Hand-over after the customer visit

The customer makes drive units and spares for brands of children's ride-on cars. They need a wheel drive: a 12 V geared motor that sits on the car's rear axle and turns one wheel. Volume is 300,000 a year.

**Given**
- Motor: the 390 size they already buy, 12 V, 12,000 rpm. It gives 0.017 N m at 2.5 A and 0.10 N m at stall (12 A). Can 27.6 x 47 mm, face boss 10 x 3 mm, two M2.5 threads 16 mm apart, 2.3 mm knurled shaft, 14 mm long.
- Axle: 10 mm steel. It carries car and child.
- Chassis: a 32.5 mm hole, 97.7 mm from the axle, is the only place that can take the drive's reaction. There is room behind it.
- Wheel hub: 57 mm across, 14 mm long, with six round grooves of 10 mm radius centred on a 69 mm circle.
- Loom: two-pole latching socket for 2.8 mm blades. Fuse, pedal and reversing switch are on the car.

**Targets**
- Reduction 121:1, to match the drive on the other wheel.
- 1.5 N m running, both ways. A blocked wheel may put 11 N m on the output for a few seconds.
- With the power off, a parent can push the car.
- At most 185 x 85 mm across the axle, not counting the loose leads and plug, and 140 mm along it, including the wheel coupling and the bend of the leads.
- At most 400 g.
- Outdoor play up to 40 degrees C, with sand about; 100 hours of running.
- No gear teeth within reach of a child's finger.
- A dealer can change the motor with a screwdriver.
- 4 euros ex works, motor included.

They run die casting, stamping, automatic lathes, injection moulding, gear hobbing and assembly lines. Their suppliers cover powder metal, extrusion, cold heading, rubber, wire forming, heat treatment, grinding and plating.

---

## What the wheel asks of the motor

At 12,000 rpm, 121:1 gives 99 rpm at the wheel. With 90% assumed for each of three stages, the motor gives 0.017 x 121 x 0.73 = 1.5 N m running and 0.10 x 121 x 0.73 = 8.8 N m at stall. The 11 N m case adds the rotor's swing when a wheel jams. It sizes the teeth, pins and housing. The chassis hole then takes 11 / 0.0977 = 113 N.

The motor draws 30 W and gives about 18 W, so 12 W of heat must leave it.

## Bridging 97.7 mm while gearing down

The motor fits through the chassis hole, so its axis goes there, parallel to the axle. The train must span that distance inside 85 mm of width. That leaves wheels of about 39 mm radius.

| Choice | Option | Result |
|---|---|---|
| Train | Two spur stages, 11:1 each | 39 mm wheels need 3.5 mm pinions. The centres add up to 85 mm, short of 97.7, and 282 N falls on teeth under module 0.9 |
| | Planetary set on the motor, then one spur pair | A 39 mm wheel needs a 59 mm pinion to span the gap, which gears up |
| | Single-start worm | Likely to lock, so the car can't be pushed |
| | **Three spur stages in line** | Spans the gap and can be driven backwards |
| Output wheel | Solid steel | pi x 2.8² x 1.6 x 7.85 = 309 g of the 400 g |
| | **Moulded, cored** | Light, and the coupling comes with it |
| Output support | Sleeve alone | 392 N acts 27 mm above a thin floor: 10.6 N m on its root |
| | Two ball bearings | Cost and seats, for 99 rpm |
| | **Sleeve, and the gear's edge in the cover** | No added piece |

## Three stages, three tooth sizes

| Stage | Teeth | Module | Centres | Tangential force at 11 N m, losses left out |
|---|---|---|---|---|
| Motor to first gear | 10:72 | 0.7 | 28.7 mm | 26 N |
| First to second | 9:39 | 1.25 | 30 mm | 116 N |
| Second to output | 8:31 | 2 | 39 mm | 355 N |

The centres add up to 97.7 mm, and the ratio is 7.2 x 4.33 x 3.875 = 120.9.

So few teeth would be undercut. The pinions are therefore shifted outward by 0.55, 0.25 and 0.4 modules, and the wheels inward by the same amount, which keeps the centres. The two slow stages have 25-degree teeth, which are thicker at the root.

The wheels climb toward the car's wheel, 1 mm apart. The second wheel can then pass under the output wheel, and the output teeth run straight into the flange of the wheel coupling. Motor and lead bend take 68 mm behind the motor's face. Gears and coupling take the other 59 mm.

With one pair of teeth bearing, I estimate 21 MPa in the last nylon pinion (38 in the root notch) and 29 MPa in the acetal wheel (43). Moist nylon yields at about 45 MPa and acetal at 65. Those yields are for room temperature, and the nylon's notch has only a sixth in hand. Seconds of stall at 40 degrees C aren't shown until the sum is redone with yields at that heat; if it fails, the last pinion must be wider. Minutes are too long in any case.

## Keeping the last mesh closed

The tooth force at stall is 355 / cos 25 = 392 N. The output gear turns on a sleeve with 0.3 mm of play. Its 70 mm flange also runs inside a drum in the cover, with 0.5 mm of play. The drum and the top socket of the second gear's pin are one moulding, so the flange's share of the force closes round the drum, within the cover.

The sleeve is two tubes, one inside the other. The inner one takes the axle with a 10.2 mm waist. A solid wall from there to the 22.6 mm journal would be 6 mm thick, and would sink and cool slowly.

Both compound gears turn on hardened pins held at both ends. On the worse pin, put both tooth forces (392 + 128 N) at the middle of a 33 mm span: 520 x 33 / 4 / 10.2 mm³ = 421 MPa. Quenched and tempered C45 yields at 490 MPa or more, so it carries that.

## Wheel coupling

The cup is 58 mm inside and 15 mm deep. Six inward lobes stand 50 mm apart across the cup and enter the hub's grooves. Cup and last wheel are one moulding, so no joint between them carries the wheel's torque.

## Letting the motor breathe, but not the gears

A collar round the can sits in the chassis hole. Four ducts between collar and can have pi x (14.45² - 13.8²), less the ribs, = 55 mm² at their narrowest. They lead to a 2 mm gap over the motor's face and so to its slots. The gear room's floor stays closed: the motor's boss and screws fill its holes.

The screws clamp straight onto plastic. At 0.12 N m each pulls 0.12 / (0.2 x 0.0025) = 240 N, or 11 MPa under its washer. Plastic relaxes, so wave washers follow it, and four collar ribs grip the can by 0.08 mm.

## Materials and processes at 300,000 a year

The volume pays for moulds, and 4 euros with the motor leaves no room for machining each gear. Every plastic gear therefore leaves its mould finished, with its bore formed on a core pin. An aluminium housing with the same walls would weigh three times as much: about 200 g more, which breaks the mass limit.

| Piece | Material | Process | What it asks of the shape |
|---|---|---|---|
| Base, cover | PP | Injection moulding, straight pull | 2.4 mm main walls, draft, no undercuts |
| Output gear | Acetal | Injection moulding | Thin webs and ribs; gate scars on two flats |
| Second gear | PA6 | Injection moulding | Drafted teeth, short straight land in the bore |
| First gear | Acetal | Injection moulding | The same |
| Motor pinion | Sintered steel | Pressing and sintering | Straight teeth, one section |
| Gear pins (2) | C45 | Cold heading, hardening, grinding | Round, stepped |

Nylon runs against acetal, since like plastics wear each other. The longer moulded teeth taper against their partners, so they bear over their whole width.

## Bought parts and leads

Bought: the motor, four 2.9 x 16 tapping screws, two M2.5 x 8 screws with captive washers, a 100 nF capacitor, a resettable fuse (PTC), heat-shrink sleeves, leads and plug. Some makers thread this motor M2.6, so its purchase text fixes M2.5. The leads are 0.75 mm². The plug is rated at 15 A against 12 A at stall. No lead crosses a moving joint.

The PTC sits in the red lead, because the car's fuse may also feed the other wheel's drive. It would then pass one motor's 12 A until the windings burn. The PTC holds 3 A at 40 degrees C, against 2.5 A running, and has to trip at 12 A. Warmth lowers what it can hold, so it lies in the loose part of the lead, away from the motor.

## Assembly and motor change

1. Press the pinion onto the motor; solder the PTC into the red lead, then capacitor and leads to the motor; shrink the sleeves.
2. Push the motor into the collar from behind and screw it down from inside.
3. Press in the pins, then grease and fit the first, second and output gears.
4. Lower the cover. Drive two screws from the front and two from the back. At the back pair a front screw head would run into the drum.

To change a motor, take the drive off the axle, remove the cover and undo two screws beside the first wheel. The pinion is 9.0 mm across and leaves through the 10.1 mm boss hole.

## Check against the brief

- Reduction: met, 120.9:1.
- 1.5 N m running: not shown. The sum has no margin and rests on the assumed efficiency, which must be measured both ways. If it is lower, the motor must give more than 0.017 N m, with more current and heat.
- 11 N m for seconds: to be tested. Play and flexing open the last mesh, and I expect only about one pair of teeth to stay in contact. If they skip, the play in sleeve and drum must shrink.
- Pushing with the power off: to be tested.
- Size: met, 165 x 77 mm, and 127 mm along the axle with the leads bent.
- Mass: met, about 330 g estimated.
- Axle, hole and hub: met. The axle has 0.2 mm of play; the collar is at most 32.2 mm where it enters the hole; the 57 mm hub enters a 58 mm cup.
- Plug: poles and blades match. The latch's fit isn't shown, and the customer must name the socket's make.
- 40 degrees C and 100 hours: to be tested, for motor heat and for brush, bore and tooth wear.
- Sand: to be tested. Lip and ring overlap, but there is no seal; fine dust and water can get in. The motor also draws in unfiltered air. If grit does harm, the ring needs a seal and the ducts a mesh.
- Fingers: met. The way to the teeth is a 0.6 mm gap under the ring.
- Motor change: met on the drive itself, six screws, if the spare motor comes with its pinion, leads, PTC and plug fitted. The wheel comes off first; whether a screwdriver does that is a question for the customer.
- Cost: not costed; prices for the motor and all other pieces must be added up against the 4 euros before release. Finished mouldings, plain bearings and a motor screwed straight to the base serve it.

Trade-offs: there is no slip clutch and no thermal cut-out, so a long stall relies on the PTC. How soon it trips at 12 A is still to be tested. Before release, a blocked-wheel test with the pedal held down must prove that it trips before the windings burn and within the seconds that the teeth can bear, and a driving test that hard play doesn't trip it. Failing that, the drive needs another PTC or a thermal cut-out.

design.py (build123d, millimetres) builds the pieces and their assembly, and ends with product, the parts list, where each made piece names the folder of its shop programs. Its other words: bodies: what moves as one, the first standing still; joins: how the copies of a body hold; joints: a tree, each at 0 in the pose drawn; couples: gears, screws, belts and cables; cables: drawn only; order: each copy with the way it comes from, and how far; show: about six seconds of the product at work; stands: false if it is held, hung or bolted down; mounted: what a wall, door or bench holds; part_of: the larger machine; yearly: how many are made in a year; spec: the ratings, loads, sizes and flows of such a product; drives: what moves each axis; tools: tool points with their payload. Part 1 of 2:

FILE: design.py
"""Wheel drive of a children's ride-on car: a 12 V motor of size 390 on a three-stage spur gearbox, 121:1."""

import math
from typing import NamedTuple

from build123d import *


# Heights count from the back of the base's floor. The output axis is z; the motor lies toward -y.
DECK = 70  # that face above the floor: room for the motor and its leads
UP = (Align.CENTER, Align.CENTER, Align.MIN)
DOWN = (Align.CENTER, Align.CENTER, Align.MAX)
AHEAD = (Align.MIN, Align.CENTER, Align.CENTER)


# ---- Gear train
class Teeth(NamedTuple):
    count: int
    module: float
    pressure_angle: float
    shift: float  # profile shift, in modules
    addendum: float  # in modules
    dedendum: float  # in modules; the tip clearance allows for moulded centres and for nylon's swell
    thinning: float  # of each tooth at the pitch circle, for backlash
    draft: float = 0  # on moulded teeth over 8 mm long; each wheel tapers against its pinion, so that they bear over their whole width

    @property
    def pitch_r(self):
        return self.module * self.count / 2

    @property
    def tip_r(self):
        return self.pitch_r + self.module * (self.shift + self.addendum)

    @property
    def root_r(self):
        return self.pitch_r + self.module * (self.shift - self.dedendum)


# Pinions are shifted out and wheels in, against undercut. The backlash comes off the wheels.
# The first wheel's long teeth dip into relieved roots in the motor pinion: the mesh runs free with its centres 0.23 closer
# (0.33 with the bore's play), and keeps a contact ratio of 1.1 with them 0.35 wider. The slow stages have stout teeth of 25 degrees.
MOTOR_PINION = Teeth(10, 0.7, 20, 0.55, 0.9, 1.6, 0)
FIRST_WHEEL = Teeth(72, 0.7, 20, -0.55, 1.25, 1.3, 0.25)
FIRST_PINION = Teeth(9, 1.25, 25, 0.25, 0.95, 1.25, 0, 1)
SECOND_WHEEL = Teeth(39, 1.25, 25, -0.25, 1, 1.2, 0.3, 1)
SECOND_PINION = Teeth(8, 2, 25, 0.4, 0.9, 1.2, 0, 0.6)
OUTPUT_WHEEL = Teeth(31, 2, 25, -0.4, 1, 1.1, 0.3, 0.6)
FIRST_RATIO = FIRST_WHEEL.count / MOTOR_PINION.count
SECOND_RATIO = SECOND_WHEEL.count / FIRST_PINION.count
THIRD_RATIO = OUTPUT_WHEEL.count / SECOND_PINION.count
RATIO = FIRST_RATIO * SECOND_RATIO * THIRD_RATIO
SECOND_Y = -(OUTPUT_WHEEL.pitch_r + SECOND_PINION.pitch_r)  # -39
FIRST_Y = SECOND_Y - (SECOND_WHEEL.pitch_r + FIRST_PINION.pitch_r)  # -69
MOTOR_Y = FIRST_Y - (FIRST_WHEEL.pitch_r + MOTOR_PINION.pitch_r)  # -97.7
PINS = [(0, SECOND_Y), (0, FIRST_Y)]

# The wheels step up from the motor to the cup; the output wheel's teeth run on into the cup's flange.
END_FLOAT, LEVEL_GAP = 0.6, 1  # of each gear, and between two wheels
FIRST_WHEEL_Z, FIRST_WHEEL_W = 3.4, 6
SECOND_WHEEL_Z, SECOND_WHEEL_W = FIRST_WHEEL_Z + FIRST_WHEEL_W + LEVEL_GAP, 10
OUTPUT_WHEEL_Z, OUTPUT_MESH_W = SECOND_WHEEL_Z + SECOND_WHEEL_W + LEVEL_GAP, 16.2
FIRST_TOP = SECOND_WHEEL_Z + SECOND_WHEEL_W + END_FLOAT  # end of the first gear's pinion
SECOND_TOP = OUTPUT_WHEEL_Z + OUTPUT_MESH_W  # end of the second gear's pinion
WEB = 2.2
HUB_D, HUB_H = 10, 0.5  # under each compound gear's web; the first gear's is a low thrust ring
FIRST_HUB_Z = FIRST_WHEEL_Z + (FIRST_WHEEL_W - WEB) / 2 - HUB_H
RIM, OUTPUT_RIM = 2.2, 2.8  # under the roots of a wheel; the output wheel's has its web at one end
GEAR_RIB, SECOND_RIBS, OUTPUT_RIBS = 1.2, 6, 18
PIN_D, PIN_L, PIN_Z = 5, 47, -4  # sockets for the gear pins; length of a pin, and the height of its foot
PIN_PLAY, PIN_PRESS, PIN_CHAMFER = 0.1, 0.1, 0.5  # a pin's play in a socket, and the foot's press in the base
PIN_LOW_D, PIN_HIGH_D = PIN_D - PIN_PLAY, 4.7  # its two journals; the step lies level with the first gear's end
BORE_PLAY, FIRST_LAND, SECOND_LAND = 0.2, 7.5, 6  # bores are moulded to size: a straight land at the pinion's end, and draft below it
KNURL_L = 8  # straight knurl on the foot; its crests stand 0.3 over the socket and are drawn plain
PINION_L = 10.5
PINION_BORE = 2.35  # slips over the plain shaft, so that only the ridges of its knurl cut in
PUNCH_LAND = 0.15  # flat at the foot of the pinion's lead-ins

# ---- Housing
WALL = 2.4
DRAFT, FINE_DRAFT = 1, 0.6
LEAD_IN = 0.4
EDGE_R, SMALL_R, ROOT_R = 1.6, 0.5, 0.6
WIDE_R, NARROW_R, NARROW_Y = 37.5, 30.5, -95.5  # the two ends, at the height of the ring
FACE_Z = 41  # flat face of the cover
RING_Z = FACE_Z + 4
RING_HOLE_D = 64.4
CREASE_Y, SLOPE = -73.5, 15  # the face falls toward the motor end
SLOPE_PLANE = Plane(origin=(0, CREASE_Y, FACE_Z), x_dir=(1, 0, 0)).rotated((SLOPE, 0, 0))
DRUM_PROUD = 0.05  # of the round output end over the straight sides
BOSS_D = 8.2  # over each gear pin
SOCKET_D, PIN_FLOAT = 9, 0.4  # round each gear pin, on the base and in the cover; room over its end
PAD_D, SCAR_D = 11.4, 7.4  # thrust pad over the second gear; both pinions' ends bear outside their gate scars
LIP_T, LIP_H, LIP_PLAY = 1.5, 8, 0.2  # the base's lip inside the cover
BACK_H, RIB_T = 6, 1.6  # rim and ribs on the back
STAR_RIBS = 12  # round the sleeve and round the collar
CROSS_RIB_Y = (SECOND_Y, (SECOND_Y + FIRST_Y) / 2, FIRST_Y)
BRACE_Z = SECOND_WHEEL_Z - LEVEL_GAP  # ribs round the sleeve, which stiffen its foot
WHEEL_ROOM = 0.8  # round the tips of the second wheel
GUSSET_L, GUSSET_H = 5, 8
COLLAR_D, COLLAR_H, COLLAR_T = 32, 16, 1.4  # sits in the chassis and takes the reaction; its wall at the end
COLLAR_NOSE, NOSE_ANGLE = 1, 30  # lead-in for the hole in the chassis, a side
GRIP_RIB_T, CAN_GRIP = 1, 0.08  # four ribs in the collar grip the can: they centre the motor and keep it from rocking
MOTOR_Z = -2  # the motor's face stands off the closed floor, so that outside air reaches its slots
PILOT_PLAY, SEAT_WALL = 0.1, 1.7  # round the motor's boss; the seat's wall round boss and screws

# ---- Axle sleeve: a tube for the axle inside a journal for the output gear
AXLE_BORE = 10.2  # at its waist, for the car's 10 mm axle
TUBE_D = 15.4
JOURNAL_D, JOURNAL_T, JOURNAL_PLAY = 22.6, 1.4, 0.3
JOURNAL_FOOT_T = 2  # the journal's wall under the web, where the gear bears on it
TAIL_D = 14  # the tube at the back
PEDESTAL_D = 27.4  # the foot of the journal, and the hub that stands on it
SLEEVE_WEB_Z = 27  # behind the middle of the last mesh
PEDESTAL_KNEE = 15  # its hollow narrows from here up
SLEEVE_RIBS, SLEEVE_RIB_T, SLEEVE_RIB_SINK = 4, 1.8, 8

# ---- Cup of the output gear, for a wheel hub with six grooves
CUP_D, CUP_WALL, CUP_TOP = 62, 2, RING_Z + 12
LOBES, LOBE_R, LOBE_AT, LOBE_BLEND = 6, 7.5, 34.5, 3
CUP_TURN = -3
FLOOR_Z = RING_Z - WALL - END_FLOAT
FLANGE_D = 70  # its edge runs in the cover's drum with 0.5 of play, beside the second gear's pin, and keeps the last stage in mesh
FLANGE_FLATS = 68.8  # across two flats, on which the gate scars lie clear of the drum

# ---- Screws
SCREW_D, SCREW_L, SCREW_HEAD_D, SCREW_HEAD_H = 2.9, 16, 5.5, 2.4  # pan head tapping screw
PILOT_D, CLEAR_D, POST_D = 2.35, 3.2, 6.4
FRONT_X, FRONT_Y = 17, -99
RECESS_W, RECESS_RUN = 11, 7  # the arched recess runs out of the slope this far past its screw
RECESS_Z = FACE_Z - (CREASE_Y - FRONT_Y + RECESS_RUN) * math.tan(math.radians(SLOPE))
FRONT_POST_Z = RECESS_Z - 7
BACK_X, BACK_Y = 28.5, -26.5
WELL_D, WELL_WALL, WELL_Z = 6.4, 1.6, 23.6
FRONT_SCREWS = [(-FRONT_X, FRONT_Y), (FRONT_X, FRONT_Y)]
BACK_SCREWS = [(-BACK_X, BACK_Y), (BACK_X, BACK_Y)]

# ---- Motor, size 390: bought complete, hidden behind the housing
MOTOR_D, MOTOR_L, CAN_T = 27.6, 47, 1
MOTOR_BOSS_D, MOTOR_BOSS_H = 10, 3
SHAFT_D, SHAFT_L, SHAFT_TAIL, SHAFT_CHAMFER = 2.3, 14, 0.5, 0.2
RIDGES, RIDGE_D, RIDGE_W, RIDGE_L, RIDGE_END = 4, 2.44, 0.2, 6, 2  # the knurl: ridges along the shaft, behind a plain end
MOTOR_SCREW_X, MOTOR_THREAD, MOTOR_PITCH, MOTOR_THREAD_L = 8, 2.5, 0.45, 3  # M2.5, fixed in the purchase text: some makers cut M2.6
MOTOR_SCREW_L, MOTOR_HEAD_D, MOTOR_HEAD_H, MOTOR_CLEAR_D = 8, 5, 2.1, 2.8  # ISO 7045
WASHER_D, WAVE_D, WASHER_T = 6, 5.5, 0.5  # ISO 7089 and a wave washer, 1 high when free, both captive on the screw
MOTOR_SCREWS = [(-MOTOR_SCREW_X, MOTOR_Y), (MOTOR_SCREW_X, MOTOR_Y)]
VENT_L, VENT_W, VENT_Z = 10, 3, -38  # cooling slots in the can's side
FACE_VENTS, FACE_VENT_AT, FACE_VENT_L, FACE_VENT_W = 4, 9.5, 5, 2
DISH_D, DISH_H = 16.4, 0.4  # raised middle of the end plate
REAR_VENTS, REAR_VENT_AT, REAR_VENT_L, REAR_VENT_W = 4, 6.5, 4, 1.8  # over the brushes
KEY_W, KEY_DEPTH = 5, 2  # two keys of the brush holder, in the rim of the end plate
STAKES, STAKE_W = 4, 2.5  # notches where the can is staked over the end plate
FAN_D, FAN_VANES, FAN_T = 22, 10, 0.6
BUSH_D, BUSH_L, BUSH_PLAY = 7, 3, 0.04
SPACER_D, SPACER_T, ROTOR_FLOAT = 4.6, 1, 0.5
MAGNET_T, MAGNET_L, MAGNET_Z, MAGNET_ARC = 3.4, 30, -5, 130
STACK_D, STACK_L, STACK_Z = 18, 26, -7
SLOTS, SLOT_D, SLOT_AT, SLOT_MOUTH, SLOT_LINER = 5, 4.8, 5.4, 1.4, 0.1
COIL_D, COIL_HEAD, COIL_R = 15.6, 3, 2.5
COMMUTATOR_D, COMMUTATOR_Z, COMMUTATOR_L = 6, -37, 7.5
HOLDER_H, HOLDER_T = 6, 1.2
BRUSH, BRUSH_Z, LEAF_T = 3, -42, 0.3
TAB_X, TAB_W, TAB_T, TAB_L = 10, 2.8, 0.5, 6.5
BORE_R = MOTOR_D / 2 - CAN_T
PLATE_Z = CAN_T - MOTOR_L  # inner face of the end plate
MOTOR_RPM, MOTOR_RATED, MOTOR_STALL = 12000, 0.017, 0.1  # N m at 2.5 A and at 12 A
EFFICIENCY = 0.9**3

# ---- Leads and plug
LEAD_D = 2.2  # 0.75 mm2
SHRINK_D, SHRINK_L, SHRINK_Z, SHRINK_GRIP = 3.8, 9, -MOTOR_L - 2, 0.06
DISC_D, DISC_T, DISC_WIRE = 5, 2, 0.5  # suppression capacitor
DISC_Y, DISC_Z = 9, -MOTOR_L - 1.6
PLUG_AT = (-9.5, -193.5)
REAR_L, REAR_W, REAR_H = 11, 10.5, 7
SHROUD_L, SHROUD_W, SHROUD_H = 20, 13.5, 9.5
LATCH_L, LATCH_W, LATCH_HOOK = 8, 4, 3
PLUG_WALL, PLUG_BULKHEAD = 1, 4.5
BLADE_W, BLADE_T, BLADE_L, BLADE_PITCH = 2.8, 0.5, 13.5, 4.6  # 2.8 mm blades
BARREL_D, BARREL_L, CRIMP_L = 3, 6, 4
PLUG_Z = SHROUD_H / 2
RED_RUN = [(14, -108), (18, -121), (6, -135), (-22, -156), (-30, -171), (-24, -187)]  # on the floor; the fuse fills the 35 from the third point to the fourth
FUSE_L, FUSE_W, FUSE_H, SPLICE_L = 35, 15, 4, 5  # resettable fuse in its sleeve; each lead's end reaches so far into it
FUSE_IN, FUSE_OUT = RED_RUN[2:4]
FUSE_TURN = math.degrees(math.atan2(FUSE_OUT[1] - FUSE_IN[1], FUSE_OUT[0] - FUSE_IN[0]))
BLACK_RUN = [(-15, -107), (-30, -122), (-42, -132), (-49, -146), (-49, -164), (-39, -182), (-25, -192)]


# ---- Shapes that several pieces share
def lean(height, angle=DRAFT):
    """How far a drafted wall moves over that height."""
    return height * math.tan(math.radians(angle))


def polar(radius, angle):
    return radius * math.cos(angle), radius * math.sin(angle)


def post(d, z, to, draft=DRAFT):
    """A round boss or hole: d across at height z, and widening by its draft toward the height `to`."""
    height, plane = abs(to - z), Plane.XY.offset(min(z, to))
    radii = (d / 2, d / 2 + lean(height, draft))
    return Solid.make_cone(*(radii if to > z else radii[::-1]), height, plane) if draft else Solid.make_cylinder(d / 2, height, plane)


def tapered(sketch, height, angle=DRAFT, radius=0.0):
    """A level sketch drawn up (or down, if height is negative), narrowing by its draft; radius rounds the far edges."""
    way, prisms = Vector(0, 0, math.copysign(1, height)), []
    for face in sketch.faces():
        prism = Solid.extrude(face, way * abs(height))
        sides = [f for f in prism.faces() if abs(f.normal_at().Z) < 0.5]
        prism = prism.draft(sides, Plane(face.center(), z_dir=way), angle)
        prisms.append(prism.fillet(radius, prism.faces().sort_by(Axis((0, 0, 0), way))[-1].edges()) if radius else prism)
    return Part(prisms)


def mouth(d, z, way):
    """The lead-in of a hole that opens at height z, upward (1) or downward (-1)."""
    return post(d, z - way * LEAD_IN, z, 45)


def pilot(z, floor):
    """The hole for a tapping screw, from its mouth at height z to its floor."""
    way = math.copysign(1, z - floor)
    return post(PILOT_D - 2 * lean(abs(z - floor) - LEAD_IN, FINE_DRAFT), floor, z, FINE_DRAFT) + mouth(PILOT_D, z, way)


def gear_outline(teeth, z, grow=0.0):
    """Involute teeth with round roots at height z, one of them along +x; grow moves the outline outward for draft."""
    alpha = math.radians(teeth.pressure_angle)
    base_r, step = teeth.pitch_r * math.cos(alpha), 2 * math.pi / teeth.count
    thickness = teeth.module * (math.pi / 2 + 2 * teeth.shift * math.tan(alpha)) - teeth.thinning
    half = thickness / (2 * teeth.pitch_r) + math.tan(alpha) - alpha + grow / base_r
    root_r, tip_r, gap = teeth.root_r + grow, teeth.tip_r + grow, step / 2 - half
    # each flank begins where one round root touches it, or just over the base circle if the root lies deeper
    first = min((k / 1000 for k in range(60, 1000)), key=lambda t: abs(base_r * (t + math.tan(math.pi / 4 - (t + gap) / 2)) - root_r))
    last = math.sqrt((tip_r / base_r) ** 2 - 1)
    rolls = [first + (last - first) * math.sqrt(k / 4) for k in range(5)]
    flank = [(base_r * math.hypot(1, t), half - t + math.atan(t)) for t in rolls]
    with BuildSketch(Plane.XY.offset(z)) as outline:
        with BuildLine():
            for at in (k * step for k in range(teeth.count)):
                rise, fall = [polar(r, at - a) for r, a in flank], [polar(r, at + a) for r, a in flank[::-1]]
                Spline(*rise)
                ThreePointArc(rise[-1], polar(tip_r, at), fall[0])
                Spline(*fall)
                ThreePointArc(fall[-1], polar(root_r, at + step / 2), polar(flank[0][0], at + step - flank[0][1]))
        make_face()
    return outline.sketch


def drafted_teeth(teeth, z0, z1, true_z, way):
    """Teeth from z0 to z1, true to size at true_z, that widen upward (1) or downward (-1)."""
    ends = [gear_outline(teeth, z, way * lean(z - true_z, teeth.draft)).face().outer_wire() for z in (z0, z1)]
    return Solid.make_loft(ends, ruled=True)


def wheel_pockets(teeth, face_z, web_z, hub_d=0, ribs=0, rim=RIM):
    """The coring of one side of a wheel, from its face to its web, round a hub and between radial ribs."""
    with BuildSketch(Plane.XY.offset(face_z)) as pockets:
        Circle(teeth.root_r - rim)
        if hub_d:
            Circle(hub_d / 2, mode=Mode.SUBTRACT)
        if ribs:
            with PolarLocations(0, ribs):
                Rectangle(teeth.root_r, GEAR_RIB, align=(Align.MIN, Align.CENTER), mode=Mode.SUBTRACT)
            fillet(pockets.vertices(), 2 * ROOT_R)
    return tapered(pockets.sketch, web_z - face_z, FINE_DRAFT, ROOT_R)


def gear_bore(journal_d, z, top, land):
    """A compound gear's bore, from its lead-in at height z to the pinion's end. The second gear's also bears on its pin's step."""
    r, foot = (journal_d + BORE_PLAY) / 2, top - land
    widest = r + lean(foot - z - LEAD_IN, FINE_DRAFT)
    with BuildPart() as bore:
        with BuildSketch(Plane.XZ):
            Polygon((0, top), (r, top), (r, foot), (widest, z + LEAD_IN), (widest + LEAD_IN, z), (0, z), align=None)
        revolve(axis=Axis.Z)
    return bore.part


def gussets(post_d, turns):
    """Three-cornered ribs from a post to the floor of the base."""
    root = post_d / 2 - SMALL_R
    with BuildPart() as ribs:
        for turn in turns:
            for z, reach in ((0, GUSSET_L), (GUSSET_H, SMALL_R)):
                with BuildSketch(Plane.XY.offset(WALL + z).rotated((0, 0, turn))), Locations((root, 0)):
                    Rectangle(reach + SMALL_R, RIB_T - 2 * lean(z), align=(Align.MIN, Align.CENTER))
            loft(ruled=True)
    return ribs.part


def housing_outline(z, inset=0.0):
    """The oblong at height z: two round ends and their tangents, inset from the cover's outer wall."""
    wide, narrow = (r + lean(RING_Z - z) - inset for r in (WIDE_R, NARROW_R))
    tangent = math.asin((WIDE_R - NARROW_R) / NARROW_Y)
    (x0, y0), (x1, y1) = polar(wide, tangent), polar(narrow, tangent)
    with BuildSketch(Plane.XY.offset(z)) as outline:
        with BuildLine():
            ThreePointArc((x0, y0), (0, wide), (-x0, y0))
            Line((-x0, y0), (-x1, NARROW_Y + y1))
            ThreePointArc((-x1, NARROW_Y + y1), (0, NARROW_Y - narrow), (x1, NARROW_Y + y1))
            Line((x1, NARROW_Y + y1), (x0, y0))
        make_face()
    return outline.sketch


def arch(width):
    """The outline of a screw recess: round about its screw, and open toward the motor end."""
    with BuildSketch() as outline:
        Circle(width / 2)
        Rectangle(width, RECESS_RUN + WALL, align=(Align.CENTER, Align.MAX))
    return outline.sketch


def cover_body(inset=0.0):
    """The cover as a solid; with an inset, the room that lies so far inside it."""
    with BuildPart() as body:
        add(tapered(housing_outline(WALL, inset), FACE_Z - inset - WALL))
        split(bisect_by=SLOPE_PLANE.offset(-inset), keep=Keep.BOTTOM)
        top = body.faces().filter_by(lambda f: f.normal_at().Z > 0.5)
        fillet([e for e in top.edges() if abs(e.center().Y - CREASE_Y) > 1], max(EDGE_R - inset, ROOT_R))
        # drum that rises to a ring over the cup's flange; outside, the pin bosses stand level with it
        with BuildPart(mode=Mode.PRIVATE) as drum:
            add(post(2 * (WIDE_R + DRUM_PROUD - inset + lean(inset)), RING_Z - inset, WALL))
            if not inset:
                with Locations(*PINS):
                    add(post(BOSS_D, RING_Z, WALL), rotation=(0, 0, -90))
                fillet(drum.edges().filter_by(lambda e: 1 < abs(e.center().X) < BOSS_D and WALL + 1 < e.center().Z < RING_Z - 1), SMALL_R)
            fillet(drum.edges().group_by(Axis.Z)[-1], SMALL_R)
        add(drum.part)
        # arched screw recesses with level floors
        depth = FACE_Z - RECESS_Z + inset
        with Locations(*[(x, y, FACE_Z) for x, y in FRONT_SCREWS]):
            add(tapered(arch(RECESS_W + 2 * (inset + lean(depth))), -depth), mode=Mode.SUBTRACT)
    return body.part


def cup_outline(z, inset=0.0):
    """The wavy outline of the cup at height z, inset from its outside at the rim."""
    with BuildSketch(Plane.XY.offset(z)) as outline:
        Circle(CUP_D / 2 - inset)
        with PolarLocations(LOBE_AT, LOBES):
            Circle(LOBE_R + inset, mode=Mode.SUBTRACT)
        fillet(outline.vertices(), LOBE_BLEND - inset)
    return outline.sketch


def pan_head_screw(d, length, head_d, head_h, tip_d, tip_l):
    """A cross-recessed screw: its head bears on z = 0 and its shank points to -z."""
    with BuildPart() as screw:
        with BuildSketch(Plane.XZ):
            with BuildLine():
                Polyline((0, head_h), (0, -length), (tip_d / 2, -length), (d / 2, tip_l - length), (d / 2, 0), (head_d / 2, 0), (head_d / 2, head_h / 2))
                TangentArc((0, head_h), (head_d / 2, head_h / 2), tangent=(1, 0))
            make_face()
        revolve(axis=Axis.Z)
        for turn in (0, 90):
            with BuildSketch(Plane.XZ.rotated((0, 0, turn))):
                Polygon((-0.55 * d, head_h), (-0.15 * d, 0.3 * head_h), (0.15 * d, 0.3 * head_h), (0.55 * d, head_h), align=None)
            extrude(amount=0.12 * d, both=True, mode=Mode.SUBTRACT)
    return screw.part


# ---- Housing
def make_cover():
    ceiling = FACE_Z - WALL
    with BuildPart() as cover:
        add(cover_body())
        # broken edge round each screw recess
        with BuildPart(mode=Mode.PRIVATE) as edges:
            down_slope = (FRONT_Y - CREASE_Y + lean(SMALL_R, SLOPE)) / math.cos(math.radians(SLOPE))
            with Locations(SLOPE_PLANE.offset(SMALL_R)), Locations(*[(x, down_slope) for x, _ in FRONT_SCREWS]):
                add(tapered(arch(RECESS_W + 4 * SMALL_R), -3 * SMALL_R, 45))
            split(bisect_by=Plane.XY.offset(RECESS_Z))
        add(edges.part, mode=Mode.SUBTRACT)
        add(cover_body(WALL), mode=Mode.SUBTRACT)
        add(post(RING_HOLE_D, RING_Z - WALL, RING_Z), mode=Mode.SUBTRACT)
        # a boss that reaches down to the first gear, and a thrust pad over the second
        with Locations((0, FIRST_Y)):
            add(post(SOCKET_D, FIRST_TOP + END_FLOAT, ceiling + ROOT_R, FINE_DRAFT))
            add(post(SCAR_D, FIRST_TOP + END_FLOAT, FIRST_TOP + END_FLOAT + WALL / 2, -45), mode=Mode.SUBTRACT)
        with BuildSketch(Plane.XY.offset(ceiling)):
            with Locations((0, SECOND_Y)):
                Circle(PAD_D / 2)
                Circle(SCAR_D / 2, mode=Mode.SUBTRACT)
            Circle(WIDE_R - WALL / 2, mode=Mode.SUBTRACT)
        extrude(amount=SECOND_TOP + END_FLOAT - ceiling)
        # pin sockets
        with Locations(*PINS):
            add(post(PIN_HIGH_D + PIN_PLAY, PIN_Z + PIN_L + PIN_FLOAT, FIRST_TOP, FINE_DRAFT), mode=Mode.SUBTRACT)
        with Locations((0, SECOND_Y)):
            add(mouth(PIN_HIGH_D + PIN_PLAY, ceiling, -1), mode=Mode.SUBTRACT)
        # spacers under the front screws
        with Locations(*FRONT_SCREWS):
            add(post(POST_D, FRONT_POST_Z, RECESS_Z - WALL / 2))
            add(post(CLEAR_D, RECESS_Z, FRONT_POST_Z, FINE_DRAFT), mode=Mode.SUBTRACT)
        # bosses for the back screws, tied to the side walls
        with BuildSketch(Plane.XY.offset(ceiling + ROOT_R), mode=Mode.PRIVATE) as ties:
            with Locations((0, BACK_Y)), GridLocations(2 * BACK_X + POST_D, 0, 2, 1):
                Rectangle(POST_D - RIB_T, RIB_T)
        add(tapered(ties.sketch, WELL_Z + RIB_T - ceiling - ROOT_R, FINE_DRAFT))
        with Locations(*BACK_SCREWS):
            add(post(POST_D, WELL_Z, ceiling + ROOT_R, FINE_DRAFT))
            add(pilot(WELL_Z, ceiling), mode=Mode.SUBTRACT)
    return cover.part


def sleeve_profile():
    """Half section of the axle sleeve: two tubes, cored from both ends up to a web between them; the outer one has a pedestal."""
    low, waist, high = SLEEVE_WEB_Z, SLEEVE_WEB_Z + WALL / 2, SLEEVE_WEB_Z + WALL
    bore, tube, tail, journal, pedestal = AXLE_BORE / 2, TUBE_D / 2, TAIL_D / 2, JOURNAL_D / 2, PEDESTAL_D / 2
    above, below = lean(FLOOR_Z - high, FINE_DRAFT), lean(low + BACK_H, FINE_DRAFT)
    hollow, stout, foot = journal - JOURNAL_T, journal - JOURNAL_FOOT_T, journal + lean(FLOOR_Z - OUTPUT_WHEEL_Z, FINE_DRAFT)
    shoulder = OUTPUT_WHEEL_Z - WALL / 2
    return [
        (bore, waist), (bore + above, FLOOR_Z - LEAD_IN), (bore + above + LEAD_IN, FLOOR_Z), (tube, FLOOR_Z), (tube + above, high),
        (hollow - above, high), (hollow, FLOOR_Z), (journal - LEAD_IN, FLOOR_Z), (journal, FLOOR_Z - LEAD_IN),
        (foot, OUTPUT_WHEEL_Z), (pedestal, OUTPUT_WHEEL_Z), (pedestal + lean(OUTPUT_WHEEL_Z, FINE_DRAFT), WALL), (pedestal - ROOT_R, -BACK_H),
        (foot, -BACK_H), (foot - lean(BACK_H + PEDESTAL_KNEE), PEDESTAL_KNEE), (stout + lean(low - shoulder, FINE_DRAFT), shoulder),
        (stout, low), (tail + below, low), (tail, -BACK_H), (bore + below + LEAD_IN, -BACK_H), (bore + below, LEAD_IN - BACK_H),
    ]


def star(y, end_y):
    """Radial ribs round an axis of the gear train, which end on the cross rib at end_y."""
    with BuildSketch() as ribs, Locations((0, y)):
        with PolarLocations(0, STAR_RIBS):
            Rectangle(2 * WIDE_R, RIB_T, align=(Align.MIN, Align.CENTER))
        Rectangle(3 * WIDE_R, 2 * abs(end_y - y), mode=Mode.INTERSECT)
    return ribs.sketch


def back_pockets():
    """The coring of the base's back: it leaves a rim, a star of ribs round the sleeve and the collar, and a grid between them."""
    with BuildSketch(Plane.XY.offset(-BACK_H)) as pockets:
        add(housing_outline(-BACK_H, WALL))
        for y, end_y, ring_d in ((0, SECOND_Y, PEDESTAL_D), (MOTOR_Y, FIRST_Y, COLLAR_D + 2 * ROOT_R)):
            add(star(y, end_y), mode=Mode.SUBTRACT)
            with Locations((0, y)):
                Circle(ring_d / 2, mode=Mode.SUBTRACT)
        Rectangle(RIB_T, -MOTOR_Y, align=(Align.CENTER, Align.MAX), mode=Mode.SUBTRACT)
        with Locations(*[(0, y) for y in CROSS_RIB_Y]):
            Rectangle(3 * WIDE_R, RIB_T, mode=Mode.SUBTRACT)
        with Locations(*PINS):
            Circle(SOCKET_D / 2, mode=Mode.SUBTRACT)
        fillet(pockets.vertices(), 2 * ROOT_R)
    return tapered(pockets.sketch, BACK_H, radius=ROOT_R)


def air_ducts():
    """Four ducts between the collar and the can, and on over the motor's face. They leave a cross of ribs, and the motor's seat."""
    with BuildSketch(Plane.XY.offset(-COLLAR_H)) as ducts:
        Circle(COLLAR_D / 2 - COLLAR_T)
        with PolarLocations(0, FACE_VENTS):
            Rectangle(COLLAR_D, GRIP_RIB_T, align=(Align.MIN, Align.CENTER), mode=Mode.SUBTRACT)
        Circle(MOTOR_BOSS_D / 2 + SEAT_WALL, mode=Mode.SUBTRACT)
        with GridLocations(2 * MOTOR_SCREW_X, 0, 2, 1):
            Circle(MOTOR_CLEAR_D / 2 + SEAT_WALL, mode=Mode.SUBTRACT)
        fillet(ducts.vertices(), SMALL_R)
    return tapered(ducts.sketch, COLLAR_H, FINE_DRAFT)


def make_base():
    with BuildPart() as base:
        # floor, with a rim and ribs on its back
        add(tapered(housing_outline(WALL), -WALL - BACK_H, radius=SMALL_R))
        add(back_pockets(), mode=Mode.SUBTRACT)
        # lip that locates the cover
        with BuildPart(mode=Mode.PRIVATE) as lip:
            add(tapered(housing_outline(WALL, WALL + LIP_PLAY), LIP_H))
            chamfer(lip.edges().group_by(Axis.Z)[-1], LEAD_IN)
        add(lip.part)
        add(tapered(housing_outline(WALL + LIP_H, WALL + LIP_PLAY + LIP_T), -LIP_H, radius=ROOT_R), mode=Mode.SUBTRACT)
        # braces from the sleeve to the lip, and across the second gear's socket
        with BuildSketch(Plane.XY.offset(WALL - ROOT_R), mode=Mode.PRIVATE) as braces:
            add(star(0, SECOND_Y))
            with Locations((0, SECOND_Y)):
                Rectangle(3 * WIDE_R, RIB_T)
            add(housing_outline(WALL, WALL + LIP_PLAY + LIP_T / 2), mode=Mode.INTERSECT)
        add(tapered(braces.sketch, BRACE_Z - WALL + ROOT_R))
        # axle sleeve, with ribs between its two tubes
        Cylinder((JOURNAL_D + PEDESTAL_D) / 4, 2 * COLLAR_H, mode=Mode.SUBTRACT)
        with BuildSketch(Plane.XZ):
            Polygon(*sleeve_profile(), align=None)
        revolve(axis=Axis.Z)
        inner, middle, waist = (AXLE_BORE + TAIL_D) / 4, (JOURNAL_D - JOURNAL_T) / 2, SLEEVE_WEB_Z + WALL / 2
        step = OUTPUT_WHEEL_Z - WALL / 4
        for outer, start, end in ((middle, waist, FLOOR_Z - SLEEVE_RIB_SINK), (middle, waist, step), ((JOURNAL_D + PEDESTAL_D) / 4, step, -BACK_H)):
            with BuildSketch(Plane.XY.offset(start), mode=Mode.PRIVATE) as spokes, PolarLocations((inner + outer) / 2, SLEEVE_RIBS):
                Rectangle(outer - inner, SLEEVE_RIB_T - 2 * lean(waist - start, FINE_DRAFT))
            add(tapered(spokes.sketch, end - start, FINE_DRAFT))
        # the pedestal is relieved for the second wheel
        with BuildSketch(Plane.XY.offset(OUTPUT_WHEEL_Z), mode=Mode.PRIVATE) as relief:
            with Locations((0, SECOND_Y)):
                Circle(SECOND_WHEEL.tip_r + WHEEL_ROOM + lean(OUTPUT_WHEEL_Z - BRACE_Z, FINE_DRAFT))
            Circle(PEDESTAL_D / 2 + WALL, mode=Mode.INTERSECT)
        add(tapered(relief.sketch, BRACE_Z - OUTPUT_WHEEL_Z, FINE_DRAFT), mode=Mode.SUBTRACT)
        # pin sockets; the tall one is relieved for the first wheel
        with BuildPart(mode=Mode.PRIVATE) as tall:
            with Locations((0, SECOND_Y)):
                add(post(SOCKET_D, SECOND_WHEEL_Z, WALL))
            with Locations((0, FIRST_Y)):
                add(post(2 * (FIRST_WHEEL.tip_r + END_FLOAT), WALL, SECOND_WHEEL_Z, FINE_DRAFT), mode=Mode.SUBTRACT)
        add(tall.part)
        with Locations((0, FIRST_Y)):
            add(post(SOCKET_D, FIRST_HUB_Z, WALL))
        for place, top in zip(PINS, (SECOND_WHEEL_Z, FIRST_HUB_Z)):
            with Locations(place):
                add(post(PIN_D, PIN_Z, top, 0), mode=Mode.SUBTRACT)
                add(mouth(PIN_D, top, 1), mode=Mode.SUBTRACT)
        # motor collar, with a nose that finds the hole in the chassis
        nose_z = COLLAR_NOSE / math.tan(math.radians(NOSE_ANGLE)) - COLLAR_H
        with Locations((0, MOTOR_Y)):
            add(post(COLLAR_D, nose_z, 0, FINE_DRAFT))
            add(post(COLLAR_D, nose_z, -COLLAR_H, -NOSE_ANGLE))
            add(air_ducts(), mode=Mode.SUBTRACT)
            # seat for a size 390 face, with a 10 mm boss and two threads 16 mm apart; boss and screws close the floor
            add(post(MOTOR_D - CAN_GRIP, MOTOR_Z, -COLLAR_H, 0), mode=Mode.SUBTRACT)
            add(mouth(MOTOR_D - CAN_GRIP, -COLLAR_H, -1), mode=Mode.SUBTRACT)
            add(post(MOTOR_BOSS_D + PILOT_PLAY, WALL, MOTOR_Z, FINE_DRAFT), mode=Mode.SUBTRACT)
            add(mouth(MOTOR_BOSS_D + PILOT_PLAY, MOTOR_Z, -1), mode=Mode.SUBTRACT)
        with Locations(*MOTOR_SCREWS):
            add(post(MOTOR_CLEAR_D, WALL, MOTOR_Z, FINE_DRAFT), mode=Mode.SUBTRACT)
        # posts for the front screws
        with Locations(*FRONT_SCREWS):
            add(post(POST_D, FRONT_POST_Z, WALL, FINE_DRAFT))
            add(gussets(POST_D, (90, 270)))
            add(pilot(FRONT_POST_Z, WALL), mode=Mode.SUBTRACT)
        # wells for the back screws
        with Locations(*BACK_SCREWS):
            add(post(WELL_D + 2 * WELL_WALL, WELL_Z, WALL, FINE_DRAFT))
            add(post(WELL_D, WELL_Z - WALL, 0, FINE_DRAFT), mode=Mode.SUBTRACT)
            add(post(CLEAR_D, WELL_Z, WELL_Z - WALL, FINE_DRAFT), mode=Mode.SUBTRACT)
    return base.part


# ---- Gears
def make_motor_pinion():
    with BuildPart() as pinion:
        extrude(gear_outline(MOTOR_PINION, 0), PINION_L)
        Cylinder(PINION_BORE / 2, PINION_L, align=UP, mode=Mode.SUBTRACT)
        add(mouth(PINION_BORE + 2 * PUNCH_LAND, 0, -1), mode=Mode.SUBTRACT)
        add(mouth(PINION_BORE + 2 * PUNCH_LAND, PINION_L, 1), mode=Mode.SUBTRACT)
    return pinion.part


def make_first_gear():
    top, web = FIRST_WHEEL_Z + FIRST_WHEEL_W, FIRST_HUB_Z + HUB_H
    with BuildPart() as gear:
        extrude(gear_outline(FIRST_WHEEL, FIRST_WHEEL_Z), FIRST_WHEEL_W)
        add(wheel_pockets(FIRST_WHEEL, FIRST_WHEEL_Z, web), mode=Mode.SUBTRACT)
        add(wheel_pockets(FIRST_WHEEL, top, web + WEB, ribs=FIRST_PINION.count), mode=Mode.SUBTRACT)
        add(drafted_teeth(FIRST_PINION, web + WEB / 2, FIRST_TOP, SECOND_WHEEL_Z + SECOND_WHEEL_W / 2, -1))
        add(post(HUB_D, FIRST_HUB_Z, web))
        add(gear_bore(PIN_LOW_D, FIRST_HUB_Z, FIRST_TOP, FIRST_LAND), mode=Mode.SUBTRACT)
    return gear.part


def make_second_gear():
    top, middle = SECOND_WHEEL_Z + SECOND_WHEEL_W, SECOND_WHEEL_Z + SECOND_WHEEL_W / 2
    with BuildPart() as gear:
        add(drafted_teeth(SECOND_WHEEL, SECOND_WHEEL_Z, top, middle, 1))
        add(wheel_pockets(SECOND_WHEEL, SECOND_WHEEL_Z, middle - WEB / 2, HUB_D, SECOND_RIBS), mode=Mode.SUBTRACT)
        add(wheel_pockets(SECOND_WHEEL, top, middle + WEB / 2), mode=Mode.SUBTRACT)
        add(drafted_teeth(SECOND_PINION, middle, SECOND_TOP, OUTPUT_WHEEL_Z + OUTPUT_MESH_W / 2, -1))
        add(gear_bore(PIN_HIGH_D, SECOND_WHEEL_Z, SECOND_TOP, SECOND_LAND), mode=Mode.SUBTRACT)
    return gear.part


def make_output_gear():
    """The last wheel and the cup, as one moulding."""
    depth, under, bore = CUP_TOP - FLOOR_Z, FLOOR_Z - WEB, JOURNAL_D + JOURNAL_PLAY
    with BuildPart() as gear:
        # flange, which runs in the cover's drum and under its ring, with the drum's taper and a lead-in
        with BuildSketch(Plane.XY.offset(under), mode=Mode.PRIVATE) as flange:
            Circle(FLANGE_D / 2)
            Rectangle(FLANGE_FLATS, 2 * FLANGE_D, mode=Mode.INTERSECT)
        add(tapered(flange.sketch, WEB))
        chamfer(gear.edges().group_by(Axis.Z)[-1], LEAD_IN)
        # cup with six lobes
        add(tapered(cup_outline(FLOOR_Z, -lean(depth, FINE_DRAFT)), depth, FINE_DRAFT))
        add(tapered(cup_outline(CUP_TOP, CUP_WALL), -depth, FINE_DRAFT, ROOT_R), mode=Mode.SUBTRACT)
        fillet(gear.edges().group_by(Axis.Z)[-1], SMALL_R)
        # teeth, on a rim that ribs tie to the hub
        add(drafted_teeth(OUTPUT_WHEEL, OUTPUT_WHEEL_Z, under, OUTPUT_WHEEL_Z + OUTPUT_MESH_W / 2, 1))
        add(wheel_pockets(OUTPUT_WHEEL, OUTPUT_WHEEL_Z, under, PEDESTAL_D, OUTPUT_RIBS, OUTPUT_RIM), mode=Mode.SUBTRACT)
        # bore, with the taper of the journal
        add(post(bore, FLOOR_Z, OUTPUT_WHEEL_Z, FINE_DRAFT), mode=Mode.SUBTRACT)
        add(mouth(bore + 2 * lean(FLOOR_Z - OUTPUT_WHEEL_Z - 2 * LEAD_IN, FINE_DRAFT), OUTPUT_WHEEL_Z, -1), mode=Mode.SUBTRACT)
    return gear.part


def pin_journals():
    """The ground outline of a gear pin, from its knurl to its top chamfer."""
    low, high, step = PIN_LOW_D / 2, PIN_HIGH_D / 2, FIRST_TOP - PIN_Z
    return [((PIN_D + PIN_PRESS) / 2, KNURL_L), (low, KNURL_L + PIN_CHAMFER), (low, step - PIN_CHAMFER), (high, step), (high, PIN_L - PIN_CHAMFER)]


def make_gear_pin():
    """A hardened pin: its foot is knurled into the base, and its journals are ground."""
    foot, tip = (PIN_D + PIN_PRESS) / 2, PIN_HIGH_D / 2 - PIN_CHAMFER
    with BuildPart() as pin:
        with BuildSketch(Plane.XZ):
            Polygon((0, 0), (foot - PIN_CHAMFER, 0), (foot, PIN_CHAMFER), *pin_journals(), (tip, PIN_L), (0, PIN_L), align=None)
        revolve(axis=Axis.Z)
    return pin.part


# ---- Motor: its face lies on z = 0, and its shaft points to +z
def make_motor_can():
    with BuildPart() as can:
        Cylinder(MOTOR_D / 2, MOTOR_L, align=DOWN)
        fillet(can.edges().group_by(Axis.Z)[-1], CAN_T)
        Cylinder(MOTOR_BOSS_D / 2, MOTOR_BOSS_H, align=UP)
        chamfer(can.edges().group_by(Axis.Z)[-1], LEAD_IN)
        with Locations((0, 0, -CAN_T)):
            Cylinder(BORE_R, MOTOR_L, align=DOWN, mode=Mode.SUBTRACT)
        Cylinder(BUSH_D / 2, 2 * MOTOR_BOSS_H, mode=Mode.SUBTRACT)
        with GridLocations(2 * MOTOR_SCREW_X, 0, 2, 1):
            Cylinder(MOTOR_THREAD / 2 + CAN_T / 2, MOTOR_THREAD_L, align=DOWN)
            Cylinder(MOTOR_THREAD / 2, MOTOR_THREAD_L, align=DOWN, mode=Mode.SUBTRACT)
        with BuildSketch():
            with PolarLocations(FACE_VENT_AT, FACE_VENTS, 45):
                SlotOverall(FACE_VENT_L, FACE_VENT_W, rotation=90)
        extrude(amount=-CAN_T, mode=Mode.SUBTRACT)
        with BuildSketch(Plane.XZ):
            with Locations((0, VENT_Z)):
                SlotOverall(VENT_L, VENT_W)
        extrude(amount=MOTOR_D, both=True, mode=Mode.SUBTRACT)
        with Locations((0, 0, -MOTOR_L)), PolarLocations(MOTOR_D / 2, STAKES, 45):
            Box(3 * CAN_T, STAKE_W, CAN_T / 2, align=UP, mode=Mode.SUBTRACT)
    return can.part


def make_motor_magnet():
    with BuildPart() as magnet:
        with BuildSketch(Plane.XZ.rotated((0, 0, -MAGNET_ARC / 2))):
            with Locations((BORE_R, MAGNET_Z)):
                Rectangle(MAGNET_T, MAGNET_L, align=Align.MAX)
        revolve(axis=Axis.Z, revolution_arc=MAGNET_ARC)
    return magnet.part


def make_motor_bush():
    with BuildPart() as bush:
        Cylinder(BUSH_D / 2, BUSH_L, align=UP)
        Cylinder((SHAFT_D + BUSH_PLAY) / 2, BUSH_L, align=UP, mode=Mode.SUBTRACT)
    return bush.part


def rear_vents():
    """The windows through end plate and brush holder, by which air passes over the brushes."""
    with BuildSketch(Plane.XY.offset(PLATE_Z)) as vents, PolarLocations(REAR_VENT_AT, REAR_VENTS, 45):
        RectangleRounded(REAR_VENT_W, REAR_VENT_L, SMALL_R)
    return vents.sketch


def holder_keys():
    with BuildSketch(Plane.XY.offset(PLATE_Z)) as keys:
        with GridLocations(0, 2 * BORE_R, 1, 2):
            Rectangle(KEY_W, 2 * KEY_DEPTH)
        Circle(BORE_R, mode=Mode.INTERSECT)
    return keys.sketch


def make_motor_end_plate():
    with BuildPart() as plate:
        with Locations((0, 0, PLATE_Z)):
            Cylinder(BORE_R, CAN_T, align=DOWN)
            Cylinder(DISH_D / 2, CAN_T + DISH_H, align=DOWN)
            Cylinder(MOTOR_BOSS_D / 2, CAN_T + MOTOR_BOSS_H, align=DOWN)
            chamfer(plate.edges().group_by(Axis.Z)[0], LEAD_IN)
            Cylinder(BUSH_D / 2, CAN_T + MOTOR_BOSS_H, align=DOWN, mode=Mode.SUBTRACT)
            with GridLocations(2 * TAB_X, 0, 2, 1):
                Box(TAB_T + 2 * HOLDER_T, TAB_W + 2 * HOLDER_T, CAN_T, align=DOWN, mode=Mode.SUBTRACT)
        extrude(rear_vents(), -CAN_T - DISH_H, mode=Mode.SUBTRACT)
        extrude(holder_keys(), -CAN_T, mode=Mode.SUBTRACT)
    return plate.part


def make_motor_brush_holder():
    with BuildPart() as holder:
        with Locations((0, 0, PLATE_Z)):
            Cylinder(BORE_R, HOLDER_H, align=UP)
            with Locations((0, 0, HOLDER_T)):
                Cylinder(BORE_R - HOLDER_T, HOLDER_H, align=UP, mode=Mode.SUBTRACT)
            Cylinder(BUSH_D / 2, HOLDER_T, align=UP, mode=Mode.SUBTRACT)
            with GridLocations(2 * TAB_X, 0, 2, 1):
                Box(TAB_T + 2 * HOLDER_T, TAB_W + 2 * HOLDER_T, CAN_T, align=DOWN)
                Box(TAB_T, TAB_W, 4 * HOLDER_T, mode=Mode.SUBTRACT)
        extrude(rear_vents(), HOLDER_T, mode=Mode.SUBTRACT)
        extrude(holder_keys(), -CAN_T)
    return holder.part


def make_motor_brush_terminal():
    """A solder tab, with the leaf spring that carries one carbon."""
    contact = (COMMUTATOR_D + BUSH_PLAY) / 2
    with BuildPart() as brush:
        with Locations((TAB_X, 0, BRUSH_Z + BRUSH / 2)):
            Box(TAB_T, TAB_W, BRUSH_Z + BRUSH / 2 + MOTOR_L + TAB_L, align=DOWN)
        with BuildSketch(Plane.XY.offset(BRUSH_Z)):
            with BuildLine():
                Polyline((TAB_X, 0), (TAB_X, TAB_W), (TAB_X / 2, contact + BRUSH), (-BRUSH / 2, contact + BRUSH))
            trace(line_width=LEAF_T)
            with Locations((0, contact)):
                Rectangle(BRUSH, BRUSH, align=(Align.CENTER, Align.MIN))
        extrude(amount=BRUSH / 2, both=True)
    return brush.part


def make_motor_rotor():
    """Knurled shaft, slotted stack, commutator and the two spacers that set the end float."""
    with BuildPart() as rotor:
        with Locations((0, 0, SHAFT_L)):
            Cylinder(SHAFT_D / 2, SHAFT_L + MOTOR_L + MOTOR_BOSS_H + SHAFT_TAIL, align=DOWN)
        chamfer(rotor.edges().filter_by(GeomType.CIRCLE), SHAFT_CHAMFER)
        with BuildSketch(Plane.XY.offset(SHAFT_L - RIDGE_END)):
            with PolarLocations(0, RIDGES):
                Rectangle(RIDGE_D, RIDGE_W, align=(Align.MIN, Align.CENTER))
            Circle(RIDGE_D / 2, mode=Mode.INTERSECT)
        extrude(amount=-RIDGE_L)
        with BuildSketch(Plane.XY.offset(STACK_Z)):
            Circle(STACK_D / 2)
            with PolarLocations(SLOT_AT, SLOTS):
                Circle(SLOT_D / 2, mode=Mode.SUBTRACT)
                Rectangle(STACK_D, SLOT_MOUTH, align=(Align.MIN, Align.CENTER), mode=Mode.SUBTRACT)
        extrude(amount=-STACK_L)
        with Locations((0, 0, COMMUTATOR_Z)):
            Cylinder(COMMUTATOR_D / 2, COMMUTATOR_L, align=DOWN)
        with Locations((0, 0, -ROTOR_FLOAT / 2)):
            Cylinder(SPACER_D / 2, SPACER_T, align=DOWN)
        with Locations((0, 0, ROTOR_FLOAT / 2 - MOTOR_L)):
            Cylinder(SPACER_D / 2, SPACER_T, align=UP)
    return rotor.part


def make_motor_winding():
    with BuildPart() as winding:
        with Locations((0, 0, STACK_Z + COIL_HEAD), (0, 0, STACK_Z - STACK_L)):
            Cylinder(COIL_D / 2, COIL_HEAD, align=DOWN)
        ends = winding.edges().filter_by(GeomType.CIRCLE).sort_by(Axis.Z)
        fillet([ends[0], ends[-1]], COIL_R)
        Cylinder(SHAFT_D / 2, MOTOR_L, align=DOWN, mode=Mode.SUBTRACT)
        with Locations((0, 0, STACK_Z)), PolarLocations(SLOT_AT, SLOTS):
            Cylinder(SLOT_D / 2 - SLOT_LINER, STACK_L, align=DOWN)
    return winding.part


def make_motor_impeller():
    """Vanes on the commutator's neck, which throw the cooling air out through the slots in the can."""
    with BuildPart() as impeller:
        with Locations((0, 0, VENT_Z - VENT_W / 2)):
            Cylinder(FAN_D / 2, FAN_T, align=UP)
            with PolarLocations(FAN_D / 2, FAN_VANES):
                Box(FAN_D / 4, FAN_T, VENT_W, align=(Align.MAX, Align.CENTER, Align.MIN))
            Cylinder(COMMUTATOR_D / 2, VENT_W, align=UP, mode=Mode.SUBTRACT)
    return impeller.part


# ---- Electrics and fasteners
def make_capacitor():
    """A ceramic disc whose legs reach the roots of both motor tabs."""
    with BuildPart() as capacitor:
        with Locations((0, DISC_Y)):
            Cylinder(DISC_D / 2, DISC_T)
        fillet(capacitor.edges().filter_by(GeomType.CIRCLE), DISC_T / 3)
        for side in (-1, 1):
            with BuildLine() as leg:
                FilletPolyline((side * DISC_T / 2, DISC_Y), (side * (TAB_X - (TAB_T + DISC_WIRE) / 2), DISC_Y), (side * (TAB_X - (TAB_T + DISC_WIRE) / 2), -TAB_W / 2), radius=DISC_T)
            with BuildSketch(Plane(leg.wire() @ 0, z_dir=leg.wire() % 0)):
                Circle(DISC_WIRE / 2)
            sweep(path=leg.wire())
    return capacitor.part


def make_terminal_sleeve():
    """Heat-shrink tube, shrunk flat onto the tab and round onto the lead."""
    on_tab = SHRINK_Z + MOTOR_L + TAB_L
    with BuildPart() as sleeve:
        Cylinder(SHRINK_D / 2, SHRINK_L, align=DOWN)
        chamfer(sleeve.edges().group_by(Axis.Z)[0], SHRINK_L / 4, SMALL_R, reference=sleeve.faces().filter_by(GeomType.CYLINDER)[0])
        Box(TAB_T - SHRINK_GRIP, TAB_W - SHRINK_GRIP, on_tab, align=DOWN, mode=Mode.SUBTRACT)
        with Locations((0, 0, -on_tab)):
            Cylinder(LEAD_D / 2, SHRINK_L, align=DOWN, mode=Mode.SUBTRACT)
    return sleeve.part


def make_resettable_fuse():
    """A flat PTC in heat-shrink tube, along +x from x = 0, with a lead soldered in at each end."""
    with BuildPart() as fuse:
        Box(FUSE_L, FUSE_W, FUSE_H, align=AHEAD)
        fillet(fuse.edges().filter_by(Axis.X), FUSE_H / 4)
        for start in (0, FUSE_L - SPLICE_L):
            with Locations(Plane.YZ.offset(start)):
                Cylinder(LEAD_D / 2, SPLICE_L, align=UP, mode=Mode.SUBTRACT)
    return fuse.part


def make_plug_body():
    """Two-pole housing; the leads enter at x = 0."""
    length, side = REAR_L + SHROUD_L, SHROUD_W / 2
    tip, barb = length + LATCH_L, length + LATCH_L - LATCH_HOOK
    with BuildPart() as plug:
        Box(REAR_L, REAR_W, REAR_H, align=AHEAD)
        with Locations((REAR_L, 0)):
            Box(SHROUD_L, SHROUD_W, SHROUD_H, align=AHEAD)
        fillet(plug.edges().filter_by(Axis.X), PLUG_WALL)
        with Locations((REAR_L + PLUG_BULKHEAD, 0)):
            Box(SHROUD_L, SHROUD_W - 2 * PLUG_WALL, SHROUD_H - 2 * PLUG_WALL, align=AHEAD, mode=Mode.SUBTRACT)
        with GridLocations(0, BLADE_PITCH, 1, 2):
            Box(REAR_L, BLADE_PITCH - PLUG_WALL, REAR_H - 2 * PLUG_WALL, align=AHEAD, mode=Mode.SUBTRACT)
            Box(length, BLADE_W, BLADE_T, align=AHEAD, mode=Mode.SUBTRACT)
        # latch with a sloping lead-in, which hooks over the car's socket
        with BuildSketch(Plane.XY):
            Polygon(
                (length, side - PLUG_WALL), (barb, side - PLUG_WALL), (barb, side - 2 * PLUG_WALL), (tip, side - PLUG_WALL),
                (tip, side + PLUG_WALL), (barb, side + PLUG_WALL), (barb, side), (length, side),
                align=None,
            )
        extrude(amount=LATCH_W / 2, both=True)
    return plug.part


def make_plug_blade():
    """A blade along +x, with its crimp barrel behind x = 0."""
    with BuildPart() as blade:
        Box(BLADE_L, BLADE_W, BLADE_T, align=AHEAD)
        chamfer(blade.edges().filter_by(Axis.Z).group_by(Axis.X)[-1], SMALL_R)
        with Locations(Plane.YZ.offset(-BARREL_L)):
            Cylinder(BARREL_D / 2, BARREL_L, align=UP)
            Cylinder(LEAD_D / 2, CRIMP_L, align=UP, mode=Mode.SUBTRACT)
    return blade.part


def make_housing_screw():
    return pan_head_screw(SCREW_D, SCREW_L, SCREW_HEAD_D, SCREW_HEAD_H, 0.2 * SCREW_D, 0.8 * SCREW_D)


def make_motor_screw():
    """The screw with its captive washers, as one; the wave washer is pressed flat."""
    with BuildPart() as screw:
        add(pan_head_screw(MOTOR_THREAD, MOTOR_SCREW_L, MOTOR_HEAD_D, MOTOR_HEAD_H, MOTOR_THREAD - 0.6, 0.3))
        Cylinder(WAVE_D / 2, WASHER_T, align=DOWN)
        with Locations((0, 0, -WASHER_T)):
            Cylinder(WASHER_D / 2, WASHER_T, align=DOWN)
    return screw.part


# ---- Places
def meshed(turn, wheel, pinion):
    """The turn at which a pinion on the -y side meshes with a wheel that stands at that turn."""
    return (90 + 180 / pinion.count - (turn + 90) * wheel.count / pinion.count) % 360


MOTOR_FACE = DECK + MOTOR_Z
SECOND_TURN = meshed(CUP_TURN, OUTPUT_WHEEL, SECOND_PINION)
FIRST_TURN = meshed(SECOND_TURN, SECOND_WHEEL, FIRST_PINION)
MOTOR_TURN = meshed(FIRST_TURN, FIRST_WHEEL, MOTOR_PINION)

def lead(side, run, finish):
    """A lead from a motor tab through its sleeve to the floor, along it, and up into the crimp of its blade."""
    down, ahead = [0, 0, -1], [1, 0, 0]
    tab, entry = (side * TAB_X, MOTOR_Y), (PLUG_AT[0], PLUG_AT[1] + side * BLADE_PITCH / 2)
    way = [tab, *run, entry]
    floor = [([*at, LEAD_D / 2], list(Vector(b[0] - a[0], b[1] - a[1]).normalized())) for a, at, b in zip(way, run, way[2:])]
    points = [
        ([*tab, MOTOR_FACE - MOTOR_L - TAB_L], down), ([*tab, MOTOR_FACE + SHRINK_Z - SHRINK_L], down), *floor,
        ([*entry, PLUG_Z], ahead), ([entry[0] + REAR_L - BARREL_L + CRIMP_L, entry[1], PLUG_Z], ahead),
    ]
    return {"d": LEAD_D, "finish": finish, "through": [["housing", at, toward] for at, toward in points]}


def fused(cable):
    """The red lead in two lengths, which end in the resettable fuse between the third and fourth points of its run."""
    ahead, way = polar(1, math.radians(FUSE_TURN)), cable["through"]
    ends = [
        ["housing", [FUSE_IN[0] + x * ahead[0], FUSE_IN[1] + x * ahead[1], FUSE_H / 2], [*ahead, 0]]
        for x in (0, SPLICE_L, FUSE_L - SPLICE_L, FUSE_L)
    ]
    return [{**cable, "through": [*way[:4], *ends[:2]]}, {**cable, "through": [*ends[2:], *way[6:]]}]


if __name__ == "__main__":
    pin, screw, motor_screw = make_gear_pin(), make_housing_screw(), make_motor_screw()
    magnet, bush, brush = make_motor_magnet(), make_motor_bush(), make_motor_brush_terminal()
    sleeve, blade = make_terminal_sleeve(), make_plug_blade()
    motor = (0, MOTOR_Y, MOTOR_FACE)
    assembly = Compound(children=[
        Location((0, 0, DECK)) * make_base(),  # Base-1
        Location((0, 0, DECK)) * make_cover(),  # Cover-1
        Location((0, 0, DECK), (0, 0, CUP_TURN)) * make_output_gear(),  # Output gear-1
        Location((0, SECOND_Y, DECK), (0, 0, SECOND_TURN)) * make_second_gear(),  # Second gear-1
        Location((0, FIRST_Y, DECK), (0, 0, FIRST_TURN)) * make_first_gear(),  # First gear-1
        Location((0, MOTOR_Y, MOTOR_FACE + SHAFT_L - PINION_L), (0, 0, MOTOR_TURN)) * make_motor_pinion(),  # Motor pinion-1
        *[Location((x, y, DECK + PIN_Z)) * pin for x, y in PINS],  # Gear pin
        *[Location((x, y, DECK + RECESS_Z)) * screw for x, y in FRONT_SCREWS],  # Housing screw
        *[Location((x, y, DECK + WELL_Z - WALL), (180, 0, 0)) * screw for x, y in BACK_SCREWS],  # Housing screw
        *[Location((x, y, DECK + WALL + 2 * WASHER_T)) * motor_screw for x, y in MOTOR_SCREWS],  # Motor screw
        Location(motor) * make_motor_can(),  # Motor can-1
        *[Location(motor, (0, 0, turn)) * magnet for turn in (90, 270)],  # Motor magnet
        *[Location((0, MOTOR_Y, MOTOR_FACE + z)) * bush for z in (0, -MOTOR_L - BUSH_L)],  # Motor bush
        Location(motor) * make_motor_end_plate(),  # Motor end plate-1
        Location(motor) * make_motor_brush_holder(),  # Motor brush holder-1
        *[Location(motor, (0, 0, turn)) * brush for turn in (0, 180)],  # Motor brush terminal
        Location(motor) * make_motor_rotor(),  # Motor rotor-1
        Location(motor) * make_motor_winding(),  # Motor winding-1
        Location(motor) * make_motor_impeller(),  # Motor impeller-1
        Location((0, MOTOR_Y, MOTOR_FACE + DISC_Z)) * make_capacitor(),  # Capacitor-1
        *[Location((x, MOTOR_Y, MOTOR_FACE + SHRINK_Z)) * sleeve for x in (TAB_X, -TAB_X)],  # Terminal sleeve
        Location((*FUSE_IN, FUSE_H / 2), (0, 0, FUSE_TURN)) * make_resettable_fuse(),  # Resettable fuse-1
        Location((*PLUG_AT, PLUG_Z)) * make_plug_body(),  # Plug body-1
        *[Location((PLUG_AT[0] + REAR_L, PLUG_AT[1] + side * BLADE_PITCH / 2, PLUG_Z)) * blade for side in (1, -1)],  # Plug blade
    ])

MOTOR = f"brushed DC motor RS390, 12 V, 12000 rpm, 2.5 A running, 12 A at stall, with knurled shaft end and two M{MOTOR_THREAD} face threads"
PLUG = "two-pole latching plug with 2.8 mm blades, 15 A"
MOTOR_SCREW = f"pan head screw M{MOTOR_THREAD}x{MOTOR_SCREW_L} with captive wave and flat washers and locking patch"
MOTOR_FIXED = [
    "Motor can-1", "Motor magnet-1", "Motor magnet-2", "Motor bush-1", "Motor bush-2", "Motor end plate-1",
    "Motor brush holder-1", "Motor brush terminal-1", "Motor brush terminal-2",
]
MOTOR_MOVING = ["Motor rotor-1", "Motor winding-1", "Motor impeller-1"]

product = {
    "name": "Ride-on car drive gearbox, RS390, 12 V",
    "yearly": 300000,
